We want our own folding camera drone for the web shop: four rotors, for beginners and teenagers who fly in the garden and take it along in a rucksack. It's a cheap product, so every gram and every minute on the line counts. Plan on 200,000 a year. Folded, with its propellers on, it has to go into a box of 140 × 120 × 65 mm inside, and ready to fly it should weigh no more than 130 g. I need just under 14 minutes in the air per charge (0.23 h) from a single 3.7 V lithium cell, because our transport papers cover that. Customers buy spare packs, so a swap must need no tools and a pack must not go in upside down. It charges from the micro-USB lead that we already put in the box. The camera is 1080p and tilts from the handset, from level to straight down, within three seconds. Handset and phone app exist: 2.4 GHz for control, Wi-Fi for pictures.

Returns are what kill the margin on these. The parcel gets dropped from a metre, then the customer crashes on day one. Propellers must survive being knocked, and a customer must be able to change one with a single small screwdriver. Arms should open by hand, stay open in flight, and put up with someone shoving them the wrong way. The pack has to pass UN 38.3 for shipping.

The maker is a plastics moulder with its own assembly benches. Their toolroom builds simple moulds that open straight, with one side slide at the very most. Everything is put together by hand with ordinary electric screwdrivers, so keep glue and fiddly wiring down.

**Design reasoning**

**What it has to lift, and for how long**

I work with a target mass of 100 g, but adding up the pieces gives about 114 g, so I size the drive for that: 1.12 N, or 0.28 N a rotor; I take 0.29 N for hover. The structure gets 0.5 N a rotor, full thrust on a fresh cell. The harsher loads come from hands. I assume a 17 N shove at the rotor, pushing an open arm against its stop.

Flight time decides the rotor. At 0.29 N, a 60 mm propeller needs an ideal 1.9 W (T^1.5/√(2ρA)); one of 122 mm needs 0.93 W. So I want the big one, but a cheap 7 × 16 mm coreless motor can't turn it directly. At 58,000 rpm on 3.7 V it gives 0.61 mN m an ampere. The rotor takes 3.0 mN m in hover, which would mean 4.9 A and 12 W of heat in the 0.5 ohm winding. A 9-tooth pinion on a 48-tooth gear, 5.33 to 1, brings that down to about 1.1 A with losses. At full throttle 1.7 A × 0.61 × 5.33 gives 5.5 mN m before losses, against 4.7 needed.

The gear is acetal, the pinion nylon, module 0.3. The gear is pressed on a 1.5 mm steel shaft in two sintered bushes, and the shaft's head carries the lift. The motor is pushed into a sleeve from below. Since a press fit in warm ABS can creep, a cup on the arm's cover holds the motor up as well.

**Four arms in a 140 mm box**

The rotors need room, so the shafts stand 138 mm apart lengthwise, which leaves 16 mm between the discs. That makes arms of about 77 mm. Folded along the body at one level, front and rear arms laid end to end take 154 mm before counting pods, and miss the box; side by side, they add 35 mm of pods to the width. I put them on two levels instead: rear pods' rims at 23.2 mm above the ground, front ones at 46.6. The rear arms fold forward first, then the front arms fold back above them. The front beam is 10.1 mm deep where the rear hub passes, so the hub clears it by 1 mm as drawn. Play of 0.2 mm in the hinge's bore, 6.4 mm long, could tip a pod by 2.4 mm, so its hold against tipping is still to be worked out. The price is two kinds of leg, 30.7 mm in front and 11.7 at the rear.

Rigid propellers would stick out of the box and snap in a crash. Each blade therefore swings on a 2.4 mm pin between two nylon hub plates and straightens as the rotor spins up. Blades are polypropylene, which bends before it breaks. One screw frees both blades of a rotor.

**A hinge that holds, and lets wires through**

Each arm ends in a 13 mm barrel on a 5 mm post of the top shell. The lower shell closes the pocket, and a screw up into the post clamps the body. A rubber ring on the post gives drag, but friction alone would let an arm drift, so a steel leaf, 0.4 × 4 mm on supports 22.2 mm apart, presses on the barrel and drops behind a bump 0.7 mm high at the open position. Its stiffness is 3EIL/(a²b²) = 21 N/mm, so it bears 8 N on the barrel and about 23 N on the crest. Part way up the 45° face, 18 N × 1.86 × 6.9 mm gives roughly 0.23 N m, or 3 N at the pod. On the crest the leaf sees about 1,140 MPa, so it is hardened and well tempered after stamping. Ordinary tempered C45 yields near 490 MPa, so the drawing must state a harder temper, and fatigue has to be calculated.

The shove against the stop is the worst load in the structure. On a rear arm, 17 N × 78 mm lands on a pad at most 6.8 mm from the hinge axis: at least 195 N. Webs inside the barrel carry it to the hub.

Sliding contacts would add cost and faults, so the motor leads simply pass round the hub inside the barrel. At 4.5 mm radius a 120° fold takes 9.4 mm of lead; I leave 10 mm of slack, only 0.6 more, so leads laid by hand must be cut longer.

**Camera and pack**

A 6 mm planetary gear motor, 18 rpm and 0.01 N m, drives a toothed sector on the camera's side, 12 to 32. That gives 40° a second and 27 mN m. The pinion sits on a silicone bush that should slip at the motor's rated torque, because a customer will push the camera by hand. The squeeze is to be set on samples.

The pack slides into a moulded trough from the tail. Its lower edges are bevelled, and keys in the trough's mouth refuse it upside down. A tongue in its floor latches; a finger lifts the tongue's tab and pulls against a thumb on the lid. Power passes through a four-way spring connector, two ways a pole at 4 A each: 8 A, against 4 × 1.7 A plus 0.4 A for the video side. On a fresh cell, 0.5 N a rotor takes about 1.9 A, so 8 A in all. With nothing to spare, the controller must cap the current, or the contacts need a higher rating. The pads are recessed in separate slots, which helps against a short in a pocket. The cell is a bought 1200 mAh pouch with its own protection board, and the charger with its micro-USB socket is in the pack.

**Boards**

The flight board hangs under the roof, near the button and the battery contacts. The video board lies in the belly cover, over seven vents. A link of four wires joins them, so either can be tested or replaced alone. The lamps' plug has three ways and can't be swapped with a motor's.

**Making it 200,000 times**

At this volume nearly everything plastic is injection moulded. Shells, arms and covers are ABS with walls of about 1.1 mm, which keeps the mass down. Arms are hollow from below and closed by a strip, so their moulds open straight. Where mould halves shut on each other, the faces lean 3°. Slides are left for side openings such as the lens ring, the charging port and the legs' windows. The leaf is stamped and the rotor shaft cold headed; motors, bushes, rings and 39 tapping screws are bought.

Arms are built first as four units. Then the top shell lies on its back and takes button, flight board, arms, trough, leaves, rings and plugs from one direction. The lower shell closes it with four screws, then come hood, belly with camera, and rotors. The pack is soldered in the open on its upturned lid, and the tray is welded on. For service, four screws free the belly, whose link has a loop long enough to unplug it.

**Against the brief**

- Folded size: met, at about 121 × 106 × 55 mm. The arms alone are 71 mm wide; the rear blades splay out past the keel and set the width.
- Mass, 130 g: met on paper at 114 g, which is over my own 100 g target. To be weighed.
- Flight time: to be tested. The cell holds 4.4 Wh and hover takes about 15 W, so 17.8 minutes to empty; 0.23 h uses 78 % of it.
- Camera: met by calculation, 90° in 2.2 s.
- Single cell, micro-USB, pack swap without tools, no upside-down fit: met; the keys need bevels of about 1.5 mm; the lower edges have 1.8, the upper ones 0.4.
- Propeller change with one screwdriver: met. But left- and right-turning blades fit either hub. That invites returns, and a wrong blade can also tip the drone over at take-off, so each blade and its arm have the same letter moulded in, A or B, 4 mm high. Spares are packed by letter and labelled with it. The letters warn, but they don't stop a wrong blade from going on. That stays open: thicker pins together with thicker blade roots for one letter would stop it, but need a second pair of hub plates. Do you want them?
- Arms opening by hand and staying open: 3 N at the pod lets them go, an estimate to be tested. Folded arms are held only by drag, so the box insert must hold them; it isn't drawn yet. For the rucksack, a second bump on the barrel is to be designed.
- Shoving an arm the wrong way: to be tested. I expect yield at about 18 N, hardly above the 17 N assumed, so the arm's root and webs must be thickened before release.
- Straight moulds, one slide at most: met.
- Ordinary screwdrivers: met only with slim bits, as most screws sit in recesses or beside walls.
- Parcel drop, first crash, UN 38.3 and propellers that survive knocks: to be tested.
- Handset and app: both radios are on board; the links are to be tested.
- Little glue and wiring: only partly met. The lens, lamps, camera, tilt motor, barometer pad and the parts in the pack are still glued, and each arm's two leads are laid round its hinge by hand. The camera, boxed in under its lid, and the tilt motor, held between belly and hood, can go without glue once their seats are made free of play and samples show that the picture stays steady and the motor's case doesn't turn. Can you accept the rest?
- Cost: not costed.

One more weak spot: thrust is 1.6 times the weight at 3.7 V (4 × 0.45 N), but I expect only about 1.2 times near the end of a charge. That may not stop a descent onto someone, so the controller lands the drone earlier, at a cell voltage to be found in tests; it may cost flight time.

The model that follows doesn't have the thicker arm roots and webs, the second bump, the longer leads or the seats free of play for camera and tilt motor yet; the arms' strength and the landing voltage hold up its release.

design.py (build123d, millimetres) builds the pieces and their assembly, and ends with product, the parts list, where each made piece names the folder of its shop programs. Its other words: bodies: what moves as one, the first standing still; joins: how the copies of a body hold; joints: a tree, each at 0 in the pose drawn; stops: copies that meet at the end of a range; couples: gears, screws, belts and cables; followers: pushed along until they touch; springs: their two ends; cables: drawn only; order: each copy with the way it comes from, and how far; show: about six seconds of the product at work; bends: pressed aside as the other moves; limbs: a latch, tab or flap that bends as part of its piece; yearly: how many are made in a year; spec: the ratings, loads, sizes and flows of such a product; drives: what moves each axis; tools: tool points with their payload; balances: it walks, flies, swims or balances. Part 1 of 3:

FILE: design.py
"""Folding camera quadcopter: two shells, four folding arms with geared rotors, a tilting camera and a slide-in pack."""

from functools import cache
from math import acos, atan2, cos, degrees, hypot, pi, radians, sin, tan

from build123d import *


WALL, RIB = 1.1, 1
DRAFT = 0.7
SHUT_DRAFT = 3  # edges along which the mould's halves shut on each other
CORNER_R, RIB_R = 0.55, 0.3  # inside corners between walls, and at the roots of ribs and thin rings
GATE_W, GATE_ROOM = 4, 0.5  # the widest gate, and the room left round a gate's vestige
PLAY = 0.1  # a side, between mouldings that move

# Tapping screws: thread, pilot hole, free hole, head diameter, head height
SMALL, SMALL_PILOT, SMALL_FREE, SMALL_HEAD, SMALL_HIGH = 1.4, 1.1, 1.6, 2.7, 1.16
LARGE, LARGE_PILOT, LARGE_FREE, LARGE_HEAD, LARGE_HIGH = 1.7, 1.35, 1.9, 3.2, 1.41
BOSS_D = 3.2

# Arms. Their own frame: origin on the rotor axis at the pod's rim, x outward, the hinge towards +y.
ARM_W, ARM_H, ARM_CHAMFER, TAPER_X = 8, 11.5, 1.3, -17
ROOT_STEP, ROOT_H = 0.7, 7.2  # the root lies lower than the beam, and is shallower
ROOT_T, STOP_PAD = 1.5, 0.45  # the root's top wall, and a pad level with it that meets the open stop
HINGE_OFFSET = 2.4
BARREL_D, POST_D, THRUST_D, LEAD_R = 13, 5, 9.6, 4.5  # the motor's leads pass the post at LEAD_R
LEAD_OUT = 248  # degrees from the open beam: the leads leave the barrel here, where its gap stays open over the whole fold
RING_CORD, RING_SQUEEZED = 1.5, 1.2  # O-ring 5 x 1.5 round each post
# Detent. A steel leaf lies beside each barrel; its nose drops behind a bump and holds the open arm with 0.23 N m, 3 N at the pod.
BAND_H, CLICK_AT = 2.4, 210  # the barrel's full round top; degrees from the beam at which the nose stands when the arm is open
CLICK_T, CLICK_W, CLICK_LEGS, CLICK_SEAT = 0.4, 4, (-14.4, 10.2), 1.2  # its ends from the nose, and how much of each lies on its seat
CLICK_R, CLICK_FLANK, CLICK_PRELOAD = 0.6, 55, 0.4
CLICK_BUMP = [(6.2, -0.1), (7.2, -1.1, 0.3), (6.95, -2, 1), (5, -4), (5.6, -1.6)]  # from the hinge, x towards the nose: a face at 45 degrees, a crest 0.7 high, a long ramp
CLICK_DEPTH = (2 * CLICK_R + CLICK_T) * (1 - cos(radians(CLICK_FLANK))) + CLICK_T * sin(radians(CLICK_FLANK))
CLICK_FOOT = (2 * CLICK_R + CLICK_T) * sin(radians(CLICK_FLANK)) + CLICK_T * cos(radians(CLICK_FLANK))  # from the nose to where each leg is flat
CLICK_BACK = BARREL_D / 2 - CLICK_PRELOAD + CLICK_DEPTH + CLICK_T  # from the hinge to the seats
# Webs that lead the stop's force into the hub: degrees from the beam, outer radius, depth, thickness. The first two bridge the leads
ROOT_WEBS = [(-36, 11, 3.9, 1.8), (-88, 5.9, 3.9, WALL), (10, 6.2, 5.9, WALL), (62, 5.9, 5.9, WALL), (114, 5.9, 5.9, WALL)]
POD_D, POD_ROOM_D, POD_MOUTH_D, GEAR_ROOM_H, DECK = 17.5, 15.4, 15, 3, 1
SLEEVE_D = 9.6
CAP_T, CAP_SCREW_X, LUG_W, LUG_ANGLES = 1, -13.2, 4, (-90, 0, 90)
COVER_T, COVER_SUNK, COVER_SCREW_XS = 1.1, 0.5, (-38, -22)  # the second screw holds the motor's cup up
SOLE_T, FOOT_SCREW_Y, SOLE_REST = 1.4, 6, (-5.3, 4.6)  # the plate of a leg or foot, its two screws and two rests
CUP_BOTTOM, DUCT_X, TAB_W = -21.8, -14.2, 5
VENT_X, VENT_Y = -17.6, 1.3
TIP_H, TIP_STEM_D = 2.2, 2
FRONT = dict(hinge=(-28.5, 20), length=76.5, rim=46.6, drop=4.4, open=120, folded=3, step=(22, 31), ramp=(21.5, 28, 43), knee=10.1, jamb=9.5)
REAR = dict(hinge=(28, 22), length=78, rim=23.2, drop=0, open=60, folded=180, step=(17, 21), ramp=(18, 26, 44), knee=11.3, jamb=6.8)
FRONT_RIGHT_ANGLE = 86

# Rotor drive
MODULE, PINION_TEETH, GEAR_TEETH, SHIFT = 0.3, 9, 48, 0.3
CENTRES = MODULE * (PINION_TEETH + GEAR_TEETH) / 2 + 0.04
MOTOR_D, MOTOR_L, MOTOR_SHAFT, MOTOR_SHAFT_L = 7, 16, 1, 3.2
MOTOR_FACE, MOTOR_SEAT = -GEAR_ROOM_H - DECK, 2.1
PINION_Z, PINION_H, PINION_POINT, GEAR_POINT = -3.3, 3.1, 0.5, 0.3  # the teeth are pointed at the ends that slide into mesh
GEAR_Z, GEAR_H, COLLAR_D, COLLAR_TOP = -2.4, 1.6, 7.8, 0.8
KEY_D, KEY_FLATS, KEY_FROM, KEY_TOP = 3.3, 2.7, 1.5, 5.4  # the boss ends short of the upper hub plate, which leaves room for its gate
SHAFT_D, SHAFT_TOP, KNURL_D = 1.5, 0.8, 1.3  # the knurl's crests rise to 1.42, and pass the bushes
BUSH_D, BUSH_L, BUSH_BOTTOM = 3, 2, -10
END_PLAY = 0.1

# Rotor
HUB_L, HUB_W, PILLAR_D = 19.5, 7.4, 5.2
PIN_X, PIN_D = 6, 2.4
LOWER_PLATE_Z, ROOT_Z, BLADE_ROOT_H, UPPER_PLATE_T = 2.6, 3.8, 2.4, 1.6
UPPER_PLATE_Z = ROOT_Z + BLADE_ROOT_H + PLAY
PILLAR_TOP, HUB_SCREW_Z = UPPER_PLATE_Z - 0.4, UPPER_PLATE_Z + UPPER_PLATE_T - 1.2  # the screw's head lies flush
BLADE_L, BLADE_EDGE = 55, 0.6
BLADE_SWING = (-113, 111)  # until its trailing or its leading edge meets the hub
LETTER_H, BLADE_LETTER_X, ARM_LETTER_X = 0.3, 13, -24  # a blade and its arm carry the same raised letter
# x from the pin, leading edge y and z, trailing edge y and z, thickness
BLADE_ROWS = [(1.6, 2.2, 0, -2.2, 0, 1.4), (3.5, 3.4, 0.2, -3.2, -0.3, 1.4), (6, 5, 0.7, -4.3, -0.8, 1.3), (9, 6.1, 1.4, -5.7, -1.7, 1.2),
              (12.5, 6.9, 1.9, -7, -2.3, 1.1), (17, 7, 2, -6.7, -2.2, 1), (25, 6.2, 1.9, -6.1, -1.6, 1), (35, 5.3, 1.8, -5.5, -0.9, 0.9),
              (45, 4.4, 1.7, -4.8, -0.3, 0.9), (BLADE_L + 1, 3.6, 1.6, -4.2, 0.2, 0.8)]

# Top shell: x, ridge y and z, shoulder edge y and z, foot of the flank y and z, how hollow the flank is
HULL_ROWS = [(-66, 13, 42.4, 20, 40.9, 20.3, 38, 0), (-60.5, 13, 44, 21, 41.6, 21.3, 38.4, 0), (-51, 13, 46.2, 22.6, 42.4, 23.1, 38.8, 0),
             (-40, 13, 48.1, 24.6, 43, 25.6, 39, 0), (-30, 13, 49.4, 26.4, 43.4, 27.6, 39.4, 0), (-23, 13, 50.1, 26.4, 43.6, 27.6, 39.8, 0),
             (-18, 12.9, 50.4, 24.7, 44.1, 26.2, 40, 0), (-13.5, 12.8, 50.5, 21.3, 45.7, 22.8, 40, 0), (-9, 12.7, 50.5, 18.3, 47.3, 19.3, 38, 0),
             (-3, 12.6, 50.4, 16.4, 48.2, 19.2, 29, 0.6), (3, 12.5, 50.1, 15.3, 48.6, 19.2, 28.6, 1), (13, 12.4, 49.4, 14.8, 48.3, 19.2, 28.6, 1),
             (19, 12.4, 48.8, 14.8, 47.8, 20.6, 24.2, 1), (28, 12.4, 47.9, 14.9, 46.9, 20.8, 24.1, 1), (39, 12.4, 46.5, 14.9, 45.6, 20.6, 24.1, 1),
             (51, 12.2, 45, 14.4, 44, 20, 24.1, 1)]
CROWN, ROOF = 0.9, 1.4
NOSE_SEAM, WAIST_SEAM = 39.6, 27
NOSE_X, NOSE_Y, CHEEK, NOSE_SLOPE = -64, 12.5, (-53.8, 22.4), 36
TAIL_X, HORN_X, HORN_Z, NOTCH_X, NOTCH_Y = 45, 49, 42.8, 38, 10
EAR = [(16.5, 17), (16.5, 20.4), (22.5, 29, 2), (33, 29, 3), (40.5, 21, 1), (TAIL_X, 16)]  # plan of a rear hinge's ear
EAR_T = 1.6
BAFFLE_X, BAFFLE_Y = -23.6, 13.5  # the front motors' leads come in ahead of the pocket's back wall
KEEPERS = [(4, 8), (30, TAIL_X - 0.6)]  # rails over the pack, from and to; the rib at the front of each locates the bay
LEDGE_XS = (-36.5, -21.2)  # ribs behind the flight board's sockets, which also cap the front leaves
AERIAL_X, AERIAL_Z = -51, 42.3
GROOVE = [(2.6, 9.8, 0.6), (37, 9.4, 0.8), (33, 12, 5), (8, 12.2, 8)]
GROOVE_Y, GROOVE_LIFT, GROOVE_SLOPE = 9, 0.05, 10  # its floor falls outward from this line, which lies so far above the ridge
BUTTON = [(-18, 10.5, 1.5), (-1.2, 11.2, 1.5)]
BUTTON_X, BUTTON_FRAME_Z, BUTTON_GAP = -9.6, 48.2, 0.2
SPRING_D, SPRING_WIRE, SPRING_COILS, SPRING_FREE, SPRING_FITTED = 5.2, 0.5, 3, 5.6, 4.1  # holds the button up with 2.6 N

# Lower shell and belly
CHIN_Z, FLOOR_Z, FLANK_Y = 31.9, 13.8, 19.45
CHIN_TOP = [(NOSE_X, NOSE_Y), CHEEK, (-40, 25.5), (-30, 27.6), (-23, 27.6), (-18, 26.3), (-13.5, 23.2), (-8.5, 18.8)]
CHIN_BOTTOM = [(-60.9, 12), (-51.6, 20.2), (-40, 23.8), (-30, 26.6), (-23, 26.9), (-18, 25.7), (-13.5, 22.6), (-8.5, 18.2)]
PILLAR_X, KEEL_X, KEEL_Y = -9.5, -41.5, 17
LIP_RIBS = [(-19.5, 25), (-15.5, 22.9)]
BEARER_X, RETAINER_X = 0, -25.2  # ribs under the bay, and under the front leaves behind the hinges, out of the leads' way
BELLY_Z, BELLY_RIM, BELLY_FRONT, BELLY_REAR = 15, 20.8, -47.5, -3.4
BELLY_SCREWS = [(x, y) for x in (-35, -14) for y in (-13.6, 13.6)]
BELLY_VENT_X, BELLY_VENT_PITCH, BELLY_VENTS, BELLY_VENT_L = -25, 2.5, 7, 13
HINGE_SCREW_SUNK, FOOT_PEG_X = 0.5, 3.8
LENS_W, LENS_H, LENS_TOP, LED_Y, LED_DOWN = 18, 5.2, 0.6, 5.5, 3.45

# Camera
TILT_X, TILT_Z, TILT_RANGE = -56.7, 18, 90
DRUM_R, DRUM_Y, DRUM_LID_Y, TRUNNION_D, TRUNNION_Y = 6.8, 9.5, 7.2, 3, 12
CHEEK_R, CHEEK_Y, HOOD_Y, HOOD_X, HOOD_SCREW_X, HOOD_PEG_X = 6.8, 13.6, 11, -63, -54, -47
HEM_X, HEM_DOWN = 3.4, 1  # the hood's hem beside each trunnion
TILT_MODULE, TILT_PINION_TEETH, SECTOR_TEETH, TILT_MESH_ANGLE, TILT_PINION_W = 0.5, 12, 32, 20, 2.3
TILT_CENTRES = TILT_MODULE * (TILT_PINION_TEETH + SECTOR_TEETH) / 2 + 0.05
TILT_MOTOR_X = TILT_X + TILT_CENTRES * cos(radians(TILT_MESH_ANGLE))
TILT_MOTOR_Z = TILT_Z + TILT_CENTRES * sin(radians(TILT_MESH_ANGLE))
TILT_MOTOR_D, TILT_MOTOR_L, TILT_MOTOR_FACE = 6, 15, 6.6
SLIP_D, SLIP_SQUEEZE = 3, 0.12  # the pinion's bore; it slips on its bush at the gear motor's rated 0.01 N m
MODULE_X, MODULE_W, MODULE_T = -1.9, 8, 3.3  # the camera module's body
FLAT_CABLE_Y, FLAT_CABLE_DOWN, FLAT_CABLE_WAYS, FLAT_CABLE_PLAY = -1, 2.2, 14, 0.35
FLAT_CABLE_ROOM = (FLAT_CABLE_WAYS + 1) / 2 + 2 * FLAT_CABLE_PLAY  # for the standard width of a flat cable of 0.5 pitch
CRADLE_YS = [FLAT_CABLE_Y + side * (FLAT_CABLE_ROOM + RIB) / 2 for side in (-1, 1)]  # the tilt motor's two ribs; the cable slides between them

# Pack and bay
PACK_FRONT, PACK_Y, PACK_Z, PACK_TOP, PACK_WALL, PACK_PLAY = -17, 13, 25.5, 39.5, 1, 0.2
PACK_KEY = 1.8  # its lower edges are bevelled, so that it goes in one way up only
CELL_T, CELL_W, CELL_L, CELL_X, TAPE_T = 10, 23, 52, -14.8, 1  # the cell with its protection board
CATCH_X, LATCH_ROOT, LATCH_W, LATCH_T, LATCH_ANGLE, LATCH_STOP, BARB, BARB_W = 41.5, 31, 13, 1.3, 5.7, 1.6, 0.7, 11
GRIP_X, GRIP_END, GRIP_TOP, GRIP_Y, GRIP_RIBS = 39.5, 49.5, 45.2, 9.75, (45.6, 47.2, 48.8)
STRIP_T, PAD_X, PAD_YS, PAD_TOP, PAD_TAB_W, PAD_TAB_Z = 0.3, 40.5, (0.55, 6.6), 43.9, 2.2, 35
SLOT_YS, SLOT_TOP = (0.45, 4.8), 43.4  # each pad lies 1 mm deep in a slot of its own
FINGER_T, FINGER_W, FINGER_YS, FINGER_X, FINGER_Z, FINGER_PRESS = 0.2, 0.9, (-3.75, -1.25, 1.25, 3.75), 31.2, 42.3, 0.7
FINGER_LOW, FINGER_TOP, FINGER_FOLDS, FINGER_R, FINGER_LEAN = 40.8, 44.8, (34.4, 35.7, 37), 0.6, 10  # the folds of its spring, and the lean of its nose
BAY_T, BAY_Y, BAY_REAR, BAY_RIM, BAY_NOTCH = WALL, 14.4, 43.6, 31, 29
BAY_FLOOR = PACK_Z - 0.05
BAY_Z = BAY_FLOOR - BAY_T
LANE_Y, CLIP_XS = 7.6, (-14, 4)  # the rear motors' leads run under the bay's floor

# Boards
BOARD_T, BOARD_Z, BOARD_FRONT, BOARD_REAR, BOARD_Y = 1, 41.3, -37, 33, 11
BOARD_SCREWS = [(-26.5, 0), (2, -8.5), (2, 8.5), (23, 0)]
MOTOR_SOCKETS = [(x, y) for x in (-32.5, -20.5) for y in (-LANE_Y, LANE_Y)]
LED_SOCKET, LINK_SOCKET, BAROMETER, RADIO_AERIAL = (-32.5, 0), (-20.5, 0), (8, -7.1), (29.5, 8.5)
BARO_PAD, BARO_HOLE, BARO_SQUEEZED = (7, 7, 3), 3.6, 2.2
PLUG_PITCH, SOCKET_H, PLUG_TOP = 1.25, 4.2, 4.9
VIDEO_T, VIDEO_Z, VIDEO_FRONT, VIDEO_REAR, VIDEO_Y = 1, 19.6, -38, -6, 10.4
VIDEO_SCREWS = [(-34.8, 7.2), (-9.2, -7.2)]
VIDEO_LINK, TILT_SOCKET, CAMERA_SOCKET, FLOW_SENSOR, WIFI_AERIAL = (-20.5, 0), (-29, -7), (-35, FLAT_CABLE_Y), (-12.5, 1), (-7.6, 5)


def root_top(arm):
    return arm["rim"] - arm["drop"] - ROOT_STEP


def pocket_top(arm):
    return root_top(arm) + 2 * PLAY


def lip_top(arm):
    return root_top(arm) - ROOT_H - 2 * PLAY


def click_place(arm):
    """The x of a leaf's two ends, the y of its back, and the z of its lower edge."""
    x, y = arm["hinge"]
    return x + CLICK_LEGS[0], x + CLICK_LEGS[1], y - CLICK_BACK, root_top(arm) - (BAND_H + CLICK_W) / 2


# The seam between the shells, from the side
SEAM = [(-75, NOSE_SEAM), (-40.6, NOSE_SEAM), (-40, pocket_top(FRONT)), (PILLAR_X + 0.6, pocket_top(FRONT)), (-3.8, WAIST_SEAM), (14.8, WAIST_SEAM),
        (16.2, pocket_top(REAR)), (60, pocket_top(REAR))]


def toward(radius, angle, centre=(0, 0)):
    return centre[0] + radius * cos(radians(angle)), centre[1] + radius * sin(radians(angle))


def both_sides(half):
    """A closed outline from its half on the +y side, given from nose to tail."""
    return [(x, -y, *r) for x, y, *r in half] + half[::-1]


def one_side(points, side):
    return [(x, side * y, *r) for x, y, *r in points]


def oblong(x0, x1, y0, y1, r=0):
    return [(x0, y0, r), (x1, y0, r), (x1, y1, r), (x0, y1, r)]


def outline(points, z=0, inset=0):
    """A closed wire through corners (x, y) or (x, y, radius), drawn in by inset."""
    spots = [Vector(p[0], p[1], z) for p in points]
    sense = 1 if sum(a.cross(b).Z for a, b in zip(spots, spots[1:] + spots[:1])) > 0 else -1
    corners = []
    for k, p in enumerate(points):
        a, b = (spots[k] - spots[k - 1]).normalized(), (spots[(k + 1) % len(spots)] - spots[k]).normalized()
        turn = atan2(a.cross(b).Z, a.dot(b))
        tip = spots[k] + Vector(0, 0, sense).cross(a + b) * (inset / (1 + a.dot(b)))
        r = max(p[2] - inset * (1 if turn * sense > 0 else -1), 0.2) if len(p) > 2 and p[2] else 0
        cut = r * tan(abs(turn) / 2)
        corners.append((tip - a * cut, tip + (b - a).normalized() * (r / cos(turn / 2) - r), tip + b * cut) if r else (tip,))
    edges = []
    for corner, following in zip(corners, corners[1:] + corners[:1]):
        edges += [Edge.make_three_point_arc(*corner)] if len(corner) > 1 else []
        edges.append(Edge.make_line(corner[-1], following[0]))
    return Wire(edges)


def drafted(points, z0, z1, draft=DRAFT, inset=0):
    """A prism that has this outline at z0 and narrows towards z1."""
    return Solid.make_loft([outline(points, z0, inset), outline(points, z1, inset + abs(z1 - z0) * tan(radians(draft)))], ruled=True)


def peg(at, d, z0, z1, draft=DRAFT):
    """A round boss or hole that has diameter d at z0 and narrows towards z1."""
    plane, h = Plane((*at, z0), x_dir=(1, 0, 0), z_dir=(0, 0, z1 - z0)), abs(z1 - z0)
    return Solid.make_cone(d / 2, d / 2 - h * tan(radians(draft)), h, plane) if draft else Solid.make_cylinder(d / 2, h, plane)


def boss(at, d, z0, z1, radius=CORNER_R):
    """A round boss that has diameter d at its end z0, and a fillet where it stands on a wall at z1."""
    foot, sunk = d / 2 + abs(z1 - z0) * tan(radians(DRAFT)), z1 + (0.5 if z1 > z0 else -0.5)
    profile = [(0, z0), (d / 2, z0), (foot, z1, radius), (foot + radius + 0.1, z1), (foot + radius + 0.1, sunk), (0, sunk)]
    return Pos(*at) * Solid.revolve(Plane.XZ * Face(outline(profile)), 360, Axis.Z)


def pilot(at, d, z0, z1):
    """A cored hole for a tapping screw that enters at z0."""
    return peg(at, d + 0.06, z0, z1, 0.55)


def lead_in(at, d, z, depth):
    """The chamfer at the mouth of a bore that runs up (depth > 0) or down from z."""
    return peg(at, d + 1.4 * abs(depth), z, z + 1.3 * depth, 35)


def across(profile, y0, y1):
    """A side profile (x, z), extruded from y0 to y1."""
    return Solid.extrude(Plane.XZ.offset(-y0) * Face(outline(profile)), (0, y1 - y0, 0))


def along(section, x0, x1):
    """A cross-section (y, z), extruded from x0 to x1."""
    return Solid.extrude(Plane.YZ.offset(x0) * Face(outline(section)), (x1 - x0, 0, 0))


def pin_y(x, z, d, y0, y1):
    return Solid.make_cylinder(d / 2, y1 - y0, Plane((x, y0, z), z_dir=(0, 1, 0)))


def eased(room, end, radius=CORNER_R):
    """A room with a fillet round its floor (end 0) or its ceiling (end -1)."""
    return room.fillet(radius, room.faces().sort_by(Axis.Z)[end].edges())


def roots(part, z, way):
    """The edges where walls, ribs and bosses rise (way 1) or hang (way -1) from a face at height z."""
    level = [face for face in part.faces().filter_by(Plane.XY) if abs(face.center().Z - z) < 0.001 and face.normal_at().Z * way > 0]
    upright = {edge for face in part.faces() if (face.center().Z - z) * way > 0.01 for edge in face.edges()}
    return ShapeList(edge for face in level for edge in face.edges() if edge in upright)


# Outline and eyes of each letter, 4 mm high
LETTERS = {"A": [[(-1.8, -2), (-1.05, -2), (-0.7, -0.95), (0.7, -0.95), (1.05, -2), (1.8, -2), (0.45, 2), (-0.45, 2)], [(-0.48, -0.3), (0.48, -0.3), (0, 1.1)]],
           "B": [[(-1.5, -2), (1, -2), (1.5, -1.5), (1.5, -0.4), (1.1, 0), (1.5, 0.4), (1.5, 1.5), (1, 2), (-1.5, 2)],
                 oblong(-0.8, 0.75, -1.35, -0.35), oblong(-0.8, 0.75, 0.35, 1.35)]}


def lettered(part, letter, x, low):
    """The part with a letter that follows its upper face at x; low is a height just under that face."""
    edge, *eyes = LETTERS[letter]
    with BuildPart() as raised:
        add(Pos(x, 0) * drafted(edge, low, low + 4))
        add([Pos(x, 0) * drafted(eye, low - 1, low + 5, -DRAFT) for eye in eyes], mode=Mode.SUBTRACT)
        add(Pos(0, 0, LETTER_H) * part, mode=Mode.INTERSECT)
    with BuildPart() as whole:
        add(part)
        add(raised.part)
    return whole.part


def row_at(rows, x):
    """The row at x, on curves that pass through the given rows without overshooting them."""
    rates = [[(v - u) / (b[0] - a[0]) for u, v in zip(a, b)] for a, b in zip(rows, rows[1:])]
    slopes = [rates[0], *([2 * p * q / (p + q) if p * q > 0 else 0 for p, q in zip(a, b)] for a, b in zip(rates, rates[1:])), rates[-1]]
    k = max(i for i in range(len(rows) - 1) if i == 0 or rows[i][0] <= x)
    h = rows[k + 1][0] - rows[k][0]
    t = (x - rows[k][0]) / h
    return [(1 + 2 * t) * (1 - t) ** 2 * a + t * (1 - t) ** 2 * h * p + t * t * (3 - 2 * t) * b + t * t * (t - 1) * h * q
            for a, b, p, q in zip(rows[k], rows[k + 1], slopes[k], slopes[k + 1])]


def spur(module, teeth, shift, backlash, phase=0, which=None, addendum=1):
    """The face of a spur gear with 20 degree involute teeth, the first at phase; which: the teeth of a sector."""
    pitch = module * teeth / 2
    base, tip, root = pitch * cos(radians(20)), pitch + module * (addendum + shift), pitch - module * (1.25 - shift)
    involute = lambda r: tan(acos(base / r)) - acos(base / r)
    half = lambda r: degrees((module * (pi / 2 + 2 * shift * tan(radians(20))) - backlash) / 2 / pitch + involute(pitch) - involute(max(r, base)))
    start, edges, feet = max(base, root), [], []
    for k in which or range(teeth):
        middle = phase + 360 * k / teeth
        rise, fall = ([toward(r, middle + side * half(r)) for r in (start, 0.6 * start + 0.4 * tip, tip)] for side in (-1, 1))
        feet.append([middle + side * half(start) for side in (-1, 1)])
        edges += [Edge.make_three_point_arc(*rise), Edge.make_line(rise[2], fall[2]), Edge.make_three_point_arc(*fall[::-1])]
        if start > root:
            edges += [Edge.make_line(toward(root, angle), flank[0]) for angle, flank in zip(feet[-1], (rise, fall))]
    for (_, a), (b, _) in zip(feet, feet[1:] + [[feet[0][0] + 360, 0]]):
        edges.append(Edge.make_three_point_arc(toward(root, a), toward(root, (a + b) / 2), toward(root, b)))
    return Face(Wire(edges))


# ---- Body


def hull_section(x, wall):
    _, ridge_y, ridge_z, edge_y, edge_z, foot_y, foot_z, hollow = row_at(HULL_ROWS, x)
    lean = wall * hypot(1, row_at(HULL_ROWS, x + 0.5)[3] - row_at(HULL_ROWS, x - 0.5)[3])
    roof = wall * ROOF / WALL
    knee_y = (edge_y + foot_y) / 2 * (1 - hollow) + (edge_y + 0.6) * hollow
    knee_z = (edge_z + foot_z) / 2 * (1 - hollow) + (foot_z + 1.5) * hollow
    ridge, edge = (ridge_y - 0.4 * wall, ridge_z - roof), (edge_y - lean, edge_z - 0.9 * lean)
    knee, foot = (knee_y - lean, knee_z - 0.8 * wall), (foot_y - lean * (1 - 0.1 * hollow), foot_z - wall * (0.3 + 0.6 * hollow))
    hem = (foot[0] + (foot[1] - 20) * tan(radians(1)), 20 - wall)
    bulge = ((ridge[0] + edge[0]) / 2, (ridge[1] + edge[1]) / 2 + 0.01 * (edge[0] - ridge[0]))
    at = lambda p, side: Vector(x, side * p[0], p[1])
    return Wire([Edge.make_three_point_arc(at(ridge, -1), (x, 0, ridge[1] + CROWN), at(ridge, 1)),
                 Edge.make_three_point_arc(at(ridge, 1), at(bulge, 1), at(edge, 1)), Edge.make_bezier(at(edge, 1), at(knee, 1), at(foot, 1)),
                 Edge.make_line(at(foot, 1), at(hem, 1)), Edge.make_line(at(hem, 1), at(hem, -1)), Edge.make_line(at(hem, -1), at(foot, -1)),
                 Edge.make_bezier(at(foot, -1), at(knee, -1), at(edge, -1)), Edge.make_three_point_arc(at(edge, -1), at(bulge, -1), at(ridge, -1))])


@cache
def hull(wall=0):
    """The top shell's body before its ends and seam are cut; with a wall, the room inside it."""
    return Solid.make_loft([hull_section(x, wall) for x in range(HULL_ROWS[0][0], HULL_ROWS[-1][0] + 1, 3)])


@cache
def canopy(wall=0):
    """The hull with the facets of the nose and the corners of the tail."""
    flare = [(NOSE_X, NOSE_Y), CHEEK, (2 * CHEEK[0] - NOSE_X, 2 * CHEEK[1] - NOSE_Y), (-30, 45), (70, 45)]
    lean = tan(radians(NOSE_SLOPE))
    with BuildPart() as body:
        add(hull(wall))
        add(drafted(both_sides(flare), 15, 55, NOSE_SLOPE, wall / cos(radians(NOSE_SLOPE)) - (NOSE_SEAM - 15) * lean), mode=Mode.INTERSECT)
        for side in (-1, 1):
            corner = [(38.7, 23), (TAIL_X + 0.1, 15.9), (TAIL_X + 2, 15), (55, 15), (55, 23)]
            add(drafted(one_side(corner, side), pocket_top(REAR) - 5, HORN_Z - 6, -1, 0.1 - wall), mode=Mode.SUBTRACT)
    return body.part


def below_seam(lift=0):
    return across([(x, z + lift) for x, z in SEAM] + [(SEAM[-1][0], 0), (SEAM[0][0], 0)], -45, 45)


def behind_tail(shift=0):
    """The tail's edge leans back from the seam."""
    edge = [(TAIL_X - 0.2 + (z - pocket_top(REAR)) * tan(radians(SHUT_DRAFT)), z) for z in (10, HORN_Z)]
    profile = [*edge, (HORN_X - 1.3, HORN_Z + 0.4), (HORN_X, HORN_Z + 1.5), (HORN_X + 0.1, 44.6), (60, 44.6), (60, 10)]
    return across([(x - shift, z + shift) for x, z in profile], -45, 45)


def hinges(arm):
    return [(arm["hinge"][0], side * arm["hinge"][1]) for side in (-1, 1)]


def make_top_shell():
    ear_z, front_z = pocket_top(REAR), pocket_top(FRONT)
    with BuildPart() as inside:  # posts, bosses and ribs
        for at in hinges(FRONT):
            add(peg(at, THRUST_D, front_z, 52, -DRAFT))  # thrust ring over the barrel
            add(peg(at, THRUST_D - 2 * WALL, front_z, 52), mode=Mode.SUBTRACT)
            add(peg(at, POST_D, front_z, 52, -DRAFT))
        for at in hinges(REAR):
            add(peg(at, POST_D + 2, ear_z, 32, -DRAFT))
        for at in BOARD_SCREWS:
            add(peg(at, BOSS_D, BOARD_Z + BOARD_T, 54, -DRAFT))
        add(drafted(both_sides(BUTTON), BUTTON_FRAME_Z, 54, -DRAFT, -1.15))  # guide of the power button
        add(peg(BAROMETER, BARO_PAD[0] - 0.6, BOARD_Z + BOARD_T + BARO_SQUEEZED, 54, -DRAFT))  # a cup that presses on the barometer's pad, and closes its hole
        add(peg(BAROMETER, BARO_PAD[0] - 0.6 - 2 * RIB, BOARD_Z, 54), mode=Mode.SUBTRACT)
        add([peg((AERIAL_X + x, y), 1.2, AERIAL_Z - 0.8, 54, -DRAFT) for x, y in ((-1.05, -3), (1.05, -6), (-1.05, -9))])  # the aerial is woven between these
        end, _, back, low = click_place(FRONT)
        for side in (-1, 1):
            ribs = [(oblong(BAFFLE_X, PACK_FRONT - 1.45, BAFFLE_Y, BAFFLE_Y + RIB), CHIN_Z + 2),  # back wall of the front pocket
                    (oblong(end - 0.5, end + CLICK_SEAT, back - 3.5, back), low), (oblong(end - 5, end - PLAY, back - 0.4, back + 0.7), low),  # front seat of the leaf
                    *[(oblong(x, x + WALL, BOARD_Y - 1, BAFFLE_Y + 0.4), BOARD_Z + BOARD_T) for x in LEDGE_XS]]
            for x, x1 in KEEPERS:
                ribs += [(oblong(x, x + RIB, BOARD_Y + 0.9, 17), PACK_TOP + PACK_PLAY + 0.1), (oblong(x, x + RIB, PACK_Y + 0.4, 19), BAY_NOTCH),
                         (oblong(x + 0.03, x + RIB - 0.03, BAY_Y + 0.05, 19.2), BAY_NOTCH - 1.4)]
                rail = drafted(one_side(oblong(x + 0.3, x1, BOARD_Y + 0.6, BOARD_Y + 0.6 + RIB), side), PACK_TOP + PACK_PLAY, 54, -DRAFT)
                add(rail.cut(across([(x1 - 3, PACK_TOP), (x1 + 1, PACK_TOP), (x1 + 1, PACK_TOP + 2.3)], -15, 15)))  # with a ramp for the pack's nose
            add([drafted(one_side(plan, side), z, 54, -DRAFT) for plan, z in ribs])
        add(hull(WALL / 2), mode=Mode.INTERSECT)
    with BuildPart() as shell:
        add(canopy())
        for side in (-1, 1):
            add(drafted(one_side(EAR[:-1] + [(40, 17)], side), ear_z - 1, ear_z + EAR_T, 1, -0.02))
        add(canopy(WALL), mode=Mode.SUBTRACT)
        add(below_seam(), mode=Mode.SUBTRACT)
        add(behind_tail(), mode=Mode.SUBTRACT)
        add(drafted(oblong(HORN_X, 60, -20, 20), HORN_Z, 52, -3), mode=Mode.SUBTRACT)
        add(drafted(oblong(NOTCH_X, 60, -NOTCH_Y, NOTCH_Y, 0.5), HORN_Z, 52, -DRAFT), mode=Mode.SUBTRACT)
        add(inside.part)
        add(drafted(both_sides(BUTTON), BUTTON_FRAME_Z - 1, 55, -DRAFT, -0.1), mode=Mode.SUBTRACT)
        floor = [(x, row_at(HULL_ROWS, x)[2] + GROOVE_LIFT) for x in (2, 20, 38)]
        for side in (-1, 1):
            with BuildPart(mode=Mode.SUBTRACT):  # a scoop beside each ridge
                add(drafted(one_side(GROOVE, side), 44, 54, -DRAFT))
                with BuildSketch(Plane.XZ.offset(-side * GROOVE_Y)):
                    with BuildLine():
                        ThreePointArc(*floor)
                        Polyline(floor[2], (floor[2][0], 56), (floor[0][0], 56), floor[0])
                    make_face()
                extrude(amount=5, dir=(0, side * cos(radians(GROOVE_SLOPE)), -sin(radians(GROOVE_SLOPE))), mode=Mode.INTERSECT)
        for arm, hole_top in ((FRONT, 44.6), (REAR, ear_z)):
            for at in hinges(arm):
                add(peg(at, POST_D, pocket_top(arm), lip_top(arm)))
                add(peg(at, POST_D - 1.4, lip_top(arm), lip_top(arm) - 0.5, 15))  # pilots the lower shell
                add(pilot(at, LARGE_PILOT, lip_top(arm) - 0.6, hole_top), mode=Mode.SUBTRACT)
        for at in BOARD_SCREWS:
            add(pilot(at, SMALL_PILOT, BOARD_Z + BOARD_T, row_at(HULL_ROWS, at[0])[2] + CROWN - ROOF), mode=Mode.SUBTRACT)
    return shell.part


def chin_outline(points, z, inset):
    """The plan of the lower shell's front: a flat nose, two cheeks and two curved shoulders."""
    (nose, cheek, *shoulder), edges = sorted((v.X, v.Y) for v in outline(both_sides(points), 0, inset).vertices() if v.Y > 0), []
    for side in (-1, 1):
        at = lambda p: Vector(p[0], side * p[1], z)
        edges += [Edge.make_line(at(nose), at(cheek)), Edge.make_spline([at(p) for p in (cheek, *shoulder)])]
    return Wire(edges + [Edge.make_line((p[0], -p[1], z), (p[0], p[1], z)) for p in (nose, shoulder[-1])])


@cache
def tub(wall=0):
    """The lower shell's body before its seam and pockets are cut; with a wall, the room inside it."""
    between = lambda z: [[b + (t - b) * (z - CHIN_Z) / (NOSE_SEAM - CHIN_Z) for b, t in zip(low, high)] for low, high in zip(CHIN_BOTTOM, CHIN_TOP)]
    ear_z = pocket_top(REAR)
    with BuildPart() as body:
        add(drafted(both_sides([(PILLAR_X, FLANK_Y, 1.5), (30, FLANK_Y)]), pocket_top(FRONT) + 1, FLOOR_Z + wall, DRAFT, wall))
        add(drafted(both_sides(EAR[1:]), ear_z + 5, FLOOR_Z + wall, DRAFT, wall - 0.06))
        for side in (-1, 1):  # the lower edges of the waist are broken
            edge = [(FLANK_Y + 0.3, FLOOR_Z + 1.4 * wall + 2.5), (FLANK_Y + 0.3, 10), (FLANK_Y - 5, 10), (FLANK_Y - 5, FLOOR_Z + 1.4 * wall - 2.8)]
            add(along([(side * y, z) for y, z in edge], PILLAR_X - 1, EAR[0][0] - 0.2 + wall), mode=Mode.SUBTRACT)
        tail = [(TAIL_X - 0.2 - wall, ear_z), (TAIL_X - 4.8 - wall, FLOOR_Z - 1), (55, FLOOR_Z - 1), (55, 30), (TAIL_X - 0.3 - 0.8 * wall, 30)]
        add(across(tail, -35, 35), mode=Mode.SUBTRACT)
        add(across([(-20, 10), (BELLY_REAR + wall + 0.2, 10), (BELLY_REAR + wall, BELLY_RIM - wall), (-20, BELLY_RIM - wall)], -35, 35), mode=Mode.SUBTRACT)
        add(drafted(both_sides([(KEEL_X, KEEL_Y - 3, 2), (KEEL_X + 2.5, KEEL_Y, 2), (PILLAR_X + 3, KEEL_Y)]), BELLY_RIM - wall, CHIN_Z + 2, -DRAFT, wall))
        add(Solid.make_loft([chin_outline(between(z), z, wall) for z in (CHIN_Z + wall, NOSE_SEAM + 2 + wall)], ruled=True))
        if wall:
            add(drafted(oblong(PILLAR_X - 3, PILLAR_X + 3, -KEEL_Y + wall, KEEL_Y - wall), CHIN_Z, 45, -DRAFT))
    return body.part


def arm_frame(arm, side, angle):
    """On the hinge at the floor, x along the arm; angle is measured from the tail."""
    return Location((arm["hinge"][0], side * arm["hinge"][1], 0), (0, 0, side * angle))


def hand(arm, side):
    """1 if the arm folds anticlockwise from above, else -1."""
    return side * (1 if arm["folded"] > arm["open"] else -1)


def pocket(arm, side, inset=0):
    """What the arm's root sweeps between its two stops. The jambs lean: the open arm meets one with its pad, the folded arm the other with its lower edge."""
    h, swing, lean = hand(arm, side), abs(arm["folded"] - arm["open"]), tan(radians(SHUT_DRAFT))
    pad = arm["rim"] - arm["drop"] - ARM_CHAMFER
    outer, inner = HINGE_OFFSET + ARM_W / 2 + STOP_PAD, ARM_W / 2 - HINGE_OFFSET + (pad - root_top(arm) + ROOT_H) * (lean - tan(radians(DRAFT)))
    heel = toward(inner, swing + 90)
    fan = [(0, -outer), (28, -outer), toward(34, swing / 2), toward(28, swing, heel), heel]
    return arm_frame(arm, side, arm["open"]) * drafted(one_side(fan, h), pad + 3, lip_top(arm) - inset, SHUT_DRAFT, -3 * lean - 0.02 - inset)


def buttress(arm, side, floor):
    """The wall that the open arm lies against; the shell's skin backs its outer end, and in front a gusset backs its inner one."""
    jamb = -HINGE_OFFSET - ARM_W / 2 - STOP_PAD
    start = 3.3  # the detent's bump passes inside it
    gusset = [(start + WALL, jamb - 1.3), (start + WALL, jamb - 7.5), (start, jamb - 7.5)] if arm is FRONT else [(start, jamb - 1.3)]
    plan = [(start, jamb + 0.5), (14, jamb + 0.5), (14, jamb - 1.3), *gusset]
    wall = arm_frame(arm, side, arm["open"]) * drafted(one_side(plan, hand(arm, side)), root_top(arm), floor - 0.3, -DRAFT)
    return wall & tub(WALL / 2) & below_seam(-PLAY)


def make_click_spring():
    """A leaf with a nose towards +y; its back lies on y = 0."""
    bend = CLICK_R + CLICK_T / 2
    with BuildPart() as leaf:
        with BuildSketch():
            with BuildLine():
                leg = Line((CLICK_LEGS[0], CLICK_T / 2), (-CLICK_FOOT, CLICK_T / 2))
                heel = JernArc(leg @ 1, leg % 1, bend, CLICK_FLANK)
                rise = PolarLine(heel @ 1, CLICK_T, CLICK_FLANK)
                nose = JernArc(rise @ 1, rise % 1, bend, -2 * CLICK_FLANK)
                fall = PolarLine(nose @ 1, CLICK_T, -CLICK_FLANK)
                toe = JernArc(fall @ 1, fall % 1, bend, CLICK_FLANK)
                Line(toe @ 1, (CLICK_LEGS[1], CLICK_T / 2))
            trace(line_width=CLICK_T)
        extrude(amount=CLICK_W)
    return leaf.part


def lens_frame():
    """On the outside of the nose wall at the seam, z into the body, y up the wall."""
    up = Vector(NOSE_X - CHIN_BOTTOM[0][0], 0, NOSE_SEAM - CHIN_Z).normalized()
    return Plane((NOSE_X, 0, NOSE_SEAM), x_dir=(0, 1, 0), z_dir=Vector(0, 1, 0).cross(up)).location


def lens_notch(grow=0):
    return lens_frame() * drafted(oblong(-LENS_W / 2, LENS_W / 2, -LENS_H, 3), -1, 2, 0, -0.05 - grow)


def gate_notch(x0, x1, z):
    """Room for a neighbour's gate vestige, in the middle of a wall's upper edge."""
    return drafted(oblong(x0, x1, -GATE_W / 2 - GATE_ROOM, GATE_W / 2 + GATE_ROOM), z, z + 6, -SHUT_DRAFT)


def keel_notch(grow=0):
    """The way for the camera's and the tilt motor's cables."""
    return drafted(oblong(KEEL_X - 1, KEEL_X + 2, -HOOD_Y + 1.4, 3), BELLY_RIM - 1, BELLY_RIM + 2.9 + grow, 3, -grow)


def make_lower_shell():
    floor, chin_floor = FLOOR_Z + WALL, CHIN_Z + WALL
    with BuildPart() as shell:
        add(tub())
        add(tub(WALL), mode=Mode.SUBTRACT)
        ends = roots(shell.part, floor, 1).filter_by(Axis.Y).sort_by(SortBy.LENGTH)[-2:]  # the walls across the waist's floor
        fillet(ends + roots(shell.part, chin_floor, 1) + roots(shell.part, CHIN_Z, -1), CORNER_R)
        sill = drafted(oblong(40, 50, -BAY_Y, BAY_Y), pocket_top(REAR) - 1, BAY_FLOOR)  # the bay ends against it
        add(below_seam().fuse(sill), mode=Mode.INTERSECT)
        add(across([(TAIL_X - 1, BAY_FLOOR + 0.1), (TAIL_X, BAY_FLOOR - 0.5), (TAIL_X, BAY_FLOOR + 0.1)], -15, 15), mode=Mode.SUBTRACT)  # lead-in
        add(gate_notch(BAY_REAR - 1, TAIL_X + 1, BAY_Z - GATE_ROOM), mode=Mode.SUBTRACT)  # clears the bay's gate, under the latch's tab
        for arm in (FRONT, REAR):
            for side, at in zip((-1, 1), hinges(arm)):
                base = chin_floor if arm is FRONT else floor
                add(buttress(arm, side, base))
                add(pocket(arm, side), mode=Mode.SUBTRACT)
                add(peg(at, POST_D + 2 * RING_CORD + 0.4, base - 0.5, lip_top(arm)))  # seat of the friction ring
                add(peg(at, POST_D - 1.3, lip_top(arm), lip_top(arm) - 0.55, 15), mode=Mode.SUBTRACT)
                add(peg(at, LARGE_FREE, 10, lip_top(arm), 0), mode=Mode.SUBTRACT)
                if arm is FRONT:
                    add(peg(at, LARGE_HEAD + 0.5, CHIN_Z - 1, CHIN_Z + HINGE_SCREW_SUNK, 3), mode=Mode.SUBTRACT)
        for side in (-1, 1):
            _, _, back, low = click_place(FRONT)  # ribs that keep the leaves in their seats, and carry the bay
            add(drafted(one_side(oblong(RETAINER_X, RETAINER_X + RIB, back - 1.6, back + 1), side), low - PLAY, BELLY_RIM, -DRAFT))
            add(drafted(one_side(oblong(RETAINER_X, RETAINER_X + RIB, back, KEEL_Y - 0.5), side), CHIN_Z - 1, BELLY_RIM, -DRAFT))
            *ends, back, low = click_place(REAR)
            add([drafted(one_side(oblong(x - 1.2, x + 1.2, back - 0.6, back + 0.6), side), low - PLAY, floor - 0.5, -DRAFT) for x in ends])
            for x, y in LIP_RIBS:  # ribs in the front lips
                add(drafted(one_side(oblong(x - RIB / 2, x + RIB / 2, KEEL_Y + 2.2, y), side), chin_floor - 0.5, lip_top(FRONT) - 0.1))
            girder = oblong(PILLAR_X - 1.5, BEARER_X + RIB / 2, KEEL_Y - 1.7, KEEL_Y - 0.5)  # ties the keel to the waist over the belly's cut-out
            add(drafted(one_side(girder, side), WAIST_SEAM + 2.5, floor - 0.3, -DRAFT) & tub())
            add(drafted(one_side(oblong(BEARER_X, BEARER_X + RIB, BAY_Y - 2, 17.3), side), BAY_Z, floor - 0.3, -DRAFT))
            add(drafted(one_side(oblong(BEARER_X, BEARER_X + RIB, 16, FLANK_Y - 1), side), WAIST_SEAM - 0.2, floor - 0.3, -DRAFT) & tub(WALL / 2))
        add([keel_notch(), lens_notch()], mode=Mode.SUBTRACT)
        for x, y in BELLY_SCREWS:  # the rear two also carry the bay
            add(peg((x, y), BOSS_D + 0.2, BELLY_RIM, BAY_Z))
            add(drafted(one_side(oblong(x - 0.6, x + 0.6, abs(y), KEEL_Y - 0.5), y / abs(y)), BELLY_RIM, BAY_Z - 0.2))
            add(pilot((x, y), SMALL_PILOT, BELLY_RIM, BELLY_RIM + 5), mode=Mode.SUBTRACT)
        add(peg((HOOD_SCREW_X, 0), BOSS_D + 0.2, chin_floor - 0.5, CHIN_Z + 4))
        add(pilot((HOOD_SCREW_X, 0), SMALL_PILOT, CHIN_Z, CHIN_Z + 5), mode=Mode.SUBTRACT)
        add(peg((HOOD_PEG_X, 0), 2.1, CHIN_Z - 1, CHIN_Z + 2, 0), mode=Mode.SUBTRACT)
        for side in (-1, 1):
            low, high = (Vector(*[(a + b) / 2 for a, b in zip(*one_side(plan[:2], side))], z) for plan, z in ((CHIN_BOTTOM, CHIN_Z), (CHIN_TOP, NOSE_SEAM)))
            slit = Plane(low + (high - low) * 0.62, x_dir=(CHEEK[0] - NOSE_X, side * (CHEEK[1] - NOSE_Y), 0), z_dir=(0, 0, 1))
            add(slit * drafted(one_side(oblong(-4, 4, -0.3, 2), side), -1.2, 0), mode=Mode.SUBTRACT)  # slit in the cheek
            add(peg((REAR["hinge"][0] + FOOT_PEG_X, side * REAR["hinge"][1]), 1.5, FLOOR_Z - 1, FLOOR_Z + 2, 0), mode=Mode.SUBTRACT)  # clocks the hinge foot
    return shell.part


def make_power_button():
    flange_z, switch_top = BUTTON_FRAME_Z - 1, BOARD_Z + BOARD_T + SWITCH_H
    with BuildPart() as button:
        add(drafted(both_sides(BUTTON), flange_z, 54, DRAFT, 0.1))
        add(hull(), mode=Mode.INTERSECT)
        with BuildSketch(Plane.XY.offset(flange_z)):  # tabs that keep it in
            with Locations((BUTTON_X, 0)):
                Rectangle(BUTTON[1][0] - BUTTON[0][0] + 2, 17)
        extrude(amount=BUTTON_FRAME_Z - flange_z)
        add(drafted(both_sides(BUTTON), flange_z - 1, 54, DRAFT, 1.1) & hull(WALL * 0.8), mode=Mode.SUBTRACT)
        seat = BOARD_Z + BOARD_T + SWITCH_BODY_H + SPRING_FITTED
        add(peg((BUTTON_X, 0), SPRING_D + 2.5, seat - 1.5, 50.6, -DRAFT))  # cup of the spring
        add(peg((BUTTON_X, 0), SPRING_D + 0.4, seat, seat - 1.5, -DRAFT), mode=Mode.SUBTRACT)
        add(peg((BUTTON_X, 0), 2, switch_top + BUTTON_GAP, 50.6, -DRAFT))  # stem
    return button.part


def make_button_spring():
    with BuildPart() as spring:
        Cylinder(SPRING_D / 2, SPRING_FITTED, align=ON_FLOOR)
        Hole(SPRING_D / 2 - SPRING_WIRE)
    return spring.part


def make_nose_lens():
    with BuildPart() as lens:
        with BuildSketch():
            with Locations((0, -LENS_TOP)):
                Rectangle(LENS_W, LENS_H - LENS_TOP, align=(Align.CENTER, Align.MAX))
        extrude(amount=1.1)
        with BuildSketch(Plane.XY.offset(1.05)):
            with Locations((0, -LENS_TOP)):
                RectangleRounded(LENS_W + 3, 2 * (LED_DOWN - LENS_TOP), 0.6, align=(Align.CENTER, Align.MAX))
        extrude(amount=1.25)
        for x in (-LED_Y, LED_Y):
            add(peg((x, -LED_DOWN), 5.6, 2, 6.6))
            add(peg((x, -LED_DOWN), 3.05, 1.4, 7, -DRAFT), mode=Mode.SUBTRACT)
    return lens.part


HINGE_FOOT = oblong(-5.5, 5.5, -3.6, 3.6, 1.2)


def make_hinge_foot():
    with BuildPart() as foot:
        add(drafted(HINGE_FOOT, -5, 0))
        add(drafted(HINGE_FOOT, -5, -WALL, DRAFT, 1), mode=Mode.SUBTRACT)
        with BuildSketch():
            with Locations((FOOT_PEG_X, 0)):
                Circle(0.7)
        extrude(amount=0.9)
        Hole(LARGE_FREE / 2)
    return foot.part

BELLY = both_sides([(BELLY_FRONT, CHEEK_Y - 0.4), (KEEL_X + 2.5, KEEL_Y, 4), (PILLAR_X - 0.5, KEEL_Y, 1.5), (PILLAR_X + 0.8, FLANK_Y - 0.3, 1.3), (BELLY_REAR - 0.1, FLANK_Y - 0.3, 0.4)])
BELLY_ROOM = both_sides([(BELLY_FRONT - 3, HOOD_Y + 0.2), (BELLY_FRONT + 1.5, HOOD_Y + 0.2, 0.5), (BELLY_FRONT + 2, CHEEK_Y - 1, 1.2), (KEEL_X + 2.8, KEEL_Y - WALL, 3),
                         (PILLAR_X + 0.2, KEEL_Y - WALL, 0.5), (PILLAR_X + 1.6, FLANK_Y - 1.4, 1), (BELLY_REAR - 1.2, FLANK_Y - 1.4, 0.8)])


def make_belly_cover():
    floor = BELLY_Z + WALL
    with BuildPart() as belly:
        add(drafted(BELLY, BELLY_RIM, BELLY_Z, 2))
        posts = [boss(at, 5.6, BELLY_RIM, floor, RIB_R) for at in BELLY_SCREWS] + [boss(at, BOSS_D, VIDEO_Z, floor, RIB_R) for at in VIDEO_SCREWS]
        add(eased(drafted(BELLY_ROOM, BELLY_RIM + 1, floor, 1), 0).cut(*posts), mode=Mode.SUBTRACT)
        for side in (-1, 1):  # round cheeks that carry the camera
            face = [(0, HOOD_Y + 0.1), (-CHEEK_R, HOOD_Y + 0.4), (-CHEEK_R, CHEEK_Y - 0.45), (0.8 - CHEEK_R, CHEEK_Y - 0.15), (0, CHEEK_Y)]
            revolve(Face(outline([(TILT_X + r, side * y) for r, y in face], TILT_Z)), Axis((TILT_X, 0, TILT_Z), (0, 1, 0)))
            add(drafted(one_side(oblong(TILT_X + 4, BELLY_FRONT + 0.8, HOOD_Y + 0.5, CHEEK_Y - 0.7), side), BELLY_RIM - 0.1, BELLY_Z + 0.3))
        add(bearing_slot(1, TRUNNION_Y + PLAY), mode=Mode.SUBTRACT)
        for y in CRADLE_YS:
            add(drafted(oblong(TILT_MOTOR_X - 1, TILT_MOTOR_X + 3.8, y - RIB / 2, y + RIB / 2), BELLY_RIM, floor - 0.5, -DRAFT))
        add(pin_y(TILT_MOTOR_X, TILT_MOTOR_Z, TILT_MOTOR_D + 0.05, -9, 9), mode=Mode.SUBTRACT)
        for at in BELLY_SCREWS:
            add(peg(at, 3.6, BELLY_RIM - 1, BELLY_Z - 1, -DRAFT), mode=Mode.SUBTRACT)
            add(peg(at, SMALL_FREE, BELLY_Z, BELLY_RIM + 1, 0), mode=Mode.SUBTRACT)
        for at in VIDEO_SCREWS:
            add(pilot(at, SMALL_PILOT, VIDEO_Z, BELLY_Z + RIB), mode=Mode.SUBTRACT)
        with BuildSketch(Plane.XY.offset(BELLY_Z)):  # the flow sensor's window and vents
            with Locations(FLOW_SENSOR):
                Circle(2.6)
            with Locations((BELLY_VENT_X, 0)):
                with GridLocations(BELLY_VENT_PITCH, 0, BELLY_VENTS, 1):
                    SlotOverall(BELLY_VENT_L, 1.3, rotation=90)
        extrude(amount=WALL, mode=Mode.SUBTRACT)
    return belly.part


# ---- Camera


def bearing_slot(way, y, grow=0):
    """A slot for the trunnions, open upward (1) or downward (-1)."""
    r = TRUNNION_D / 2 + PLAY + grow
    with BuildPart() as slot:
        with BuildSketch(Plane.XZ):
            with Locations((TILT_X, TILT_Z)):
                Circle(r)
                Polygon(*[(way * x, way * z) for x, z in ((-r, 0), (r, 0), (r + 0.3, 9), (-r - 0.3, 9))], align=None)
        extrude(amount=y, both=True)
    return slot.part


HOOD = oblong(HOOD_X, KEEL_X - 0.3, -HOOD_Y, HOOD_Y, 1.5)
HOOD_HEM = [(HOOD_X - 2, 25), (HOOD_X + 1.5, 25), (HOOD_X + 1.8, 20.4), (TILT_X - HEM_X, TILT_Z - HEM_DOWN), (TILT_X + HEM_X, TILT_Z - HEM_DOWN), (TILT_X + 7, BELLY_RIM + 0.1), (KEEL_X + 2, BELLY_RIM + 0.1)]


def hood_opening(grow=0):
    return drafted(oblong(TILT_MOTOR_X, KEEL_X + 1, -HOOD_Y + 1.3, HOOD_Y - 1.3), BELLY_RIM, CHIN_Z - 4 + grow, SHUT_DRAFT, -grow)


def make_camera_hood():
    low = TILT_Z - 2
    with BuildPart() as hood:
        add(drafted(HOOD, low, CHIN_Z))
        chamfer(hood.edges().group_by(Axis.Z)[-1], 0.5)
        add(drafted([(x, y, WALL + 0.8) for x, y, _ in HOOD], low - 1, CHIN_Z - WALL, DRAFT, WALL), mode=Mode.SUBTRACT)
        add(across(HOOD_HEM + [(KEEL_X + 2, 10), (HOOD_X - 2, 10)], -15, 15), mode=Mode.SUBTRACT)
        add(hood_opening(), mode=Mode.SUBTRACT)
        add(bearing_slot(-1, HOOD_Y + 1), mode=Mode.SUBTRACT)
        for y in CRADLE_YS:
            add(drafted(oblong(TILT_MOTOR_X - 4, KEEL_X - 0.8, y - RIB / 2, y + RIB / 2), TILT_MOTOR_Z, CHIN_Z - 0.5, -DRAFT))
        fillet(roots(hood.part, CHIN_Z - WALL, -1), CORNER_R)
        add(pin_y(TILT_MOTOR_X, TILT_MOTOR_Z, TILT_MOTOR_D + 0.05, -9, 9), mode=Mode.SUBTRACT)
        add(peg((HOOD_PEG_X, 0), 2, CHIN_Z, CHIN_Z + 1, 3))
        add(peg((HOOD_SCREW_X, 0), SMALL_FREE, CHIN_Z - 2, CHIN_Z + 1, 0), mode=Mode.SUBTRACT)
    return hood.part


# The camera's own frame: z along the tilt axis, the lens towards -x, y down.
DRUM = [(-6.3, -5.2, 2.4), (DRUM_R - 0.3, -DRUM_R, 5.8), (DRUM_R - 0.3, DRUM_R, 5.8), (-6.3, 5.2, 2.4)]
TILT_LUG = [(-0.6, 0.6), (-1.7, HEM_DOWN), (-HEM_X, HEM_DOWN), (-HEM_X, HEM_X, 1), (-HEM_DOWN, HEM_X), (-HEM_DOWN, 1.7)]  # meets the hood's hem at both ends of the tilt
LENS_AXIS = Plane((DRUM[0][0], 0, 0), z_dir=(-1, 0, 0))


def cable_notch(grow=0):
    """The flat cable's way out of the drum."""
    return drafted(oblong(4.5, 8, FLAT_CABLE_DOWN - 0.5, FLAT_CABLE_DOWN + 0.5), FLAT_CABLE_Y - FLAT_CABLE_ROOM / 2 - grow, DRUM_LID_Y + 1, -SHUT_DRAFT, -grow)


def make_camera_drum():
    with BuildPart() as drum:
        add(drafted(DRUM, DRUM_LID_Y, -DRUM_Y))
        add(LENS_AXIS * peg((0, 0), 7.4, -0.5, 0.9, 10))
        add(drafted(DRUM, DRUM_LID_Y + 1, 1 - DRUM_Y, DRAFT, 1), mode=Mode.SUBTRACT)
        half, front, back = MODULE_W / 2, MODULE_X - 0.08, MODULE_X + MODULE_T + 0.08
        middle, floor, top = (front + back - RIB) / 2, 0.5 - DRUM_Y, half - 1
        add(drafted(oblong(middle, middle + RIB, -5.2, 5.2), -half, floor, -DRAFT))  # ribs that seat the camera module on five sides
        for side in (-1, 1):
            ribs = [oblong(front - RIB, front, 3.2, 5), oblong(middle, middle + RIB, half + 0.1, 5.3), oblong(back, back + RIB, 3.2, 5.5)]
            add([drafted(one_side(plan, side), top, floor, -0.55) for plan in ribs])
        add(drafted(oblong(front, back, -half - 0.1, half + 0.1), top - 0.5, top + 0.05, -35), mode=Mode.SUBTRACT)
        add(LENS_AXIS * peg((0, 0), 5.4, 1, -1.4, 20), mode=Mode.SUBTRACT)
        add(cable_notch(), mode=Mode.SUBTRACT)
        add(drafted(TILT_LUG, -DRUM_Y + 0.5, PLAY - HOOD_Y))
        add(peg((0, 0), TRUNNION_D, -DRUM_Y + 0.5, -TRUNNION_Y, 0.5))
        chamfer(drum.edges().group_by(Axis.Z)[0], 0.2)
    return drum.part


def make_camera_lid():
    pitch = 360 / SECTOR_TEETH
    with BuildPart() as lid:
        with BuildSketch(Plane.XY.offset(DRUM_LID_Y)):
            add(spur(TILT_MODULE, SECTOR_TEETH, -SHIFT, 0.05, -TILT_MESH_ANGLE - 1.5 * pitch, range(12)))
            add(Face(outline(DRUM)))
        extrude(amount=DRUM_Y - DRUM_LID_Y)
        add(drafted(DRUM, DRUM_LID_Y, DRUM_LID_Y - 2, 0, 1))  # spigot
        chamfer(lid.edges().group_by(Axis.Z)[0], 0.3)
        add(drafted(DRUM, DRUM_LID_Y - 2, DRUM_Y - WALL, DRAFT, 1 + WALL), mode=Mode.SUBTRACT)
        add(peg((MODULE_X + MODULE_T / 2, 0), 1.6, MODULE_W / 2 + 0.05, DRUM_Y - 0.5, -DRAFT))  # keeps the camera module in its seat
        add(peg((0, 0), TRUNNION_D, DRUM_Y - 0.5, TRUNNION_Y, 0.5))
        chamfer(lid.edges().group_by(Axis.Z)[-1], 0.2)
    return lid.part


def d_shaft(d, flat):
    with BuildSketch() as section:
        Circle(d / 2)
        with Locations((flat + 1, 0)):
            Rectangle(2, d, mode=Mode.SUBTRACT)
    return section.sketch


def make_tilt_pinion():
    with BuildPart() as pinion:
        extrude(spur(TILT_MODULE, TILT_PINION_TEETH, SHIFT, 0.05), amount=TILT_PINION_W)
        Hole(SLIP_D / 2)
        add(lead_in((0, 0), SLIP_D, 0, 0.3), mode=Mode.SUBTRACT)
    return pinion.part


def make_slip_bush():
    """The tilt's overload clutch: keyed on the motor's flat, and squeezed in the pinion."""
    with BuildPart() as bush:
        Cylinder((SLIP_D + SLIP_SQUEEZE) / 2, TILT_PINION_W, align=ON_FLOOR)
        extrude(d_shaft(1.96, 0.58), amount=TILT_PINION_W, mode=Mode.SUBTRACT)
    return bush.part


# ---- Arms


def underside(arm):
    """The arm's lower edge from the side, from the hinge to the motor."""
    hinge, top = -arm["length"], -arm["drop"]
    root = top - ROOT_STEP - ROOT_H
    return [(hinge - 8, root), (hinge + arm["ramp"][0], root), *[(hinge + x, top - arm["knee"]) for x in arm["ramp"][1:]], (TAPER_X, top - ARM_H)]


def cover_seat(arm, x):
    """Where the cover's screw at x bears, with its head sunk."""
    (x0, z0), (x1, z1) = underside(arm)[3:]
    return round(z0 + (z1 - z0) * max(x - x0, 0) / (x1 - x0) + SMALL_HIGH + 0.1, 1)
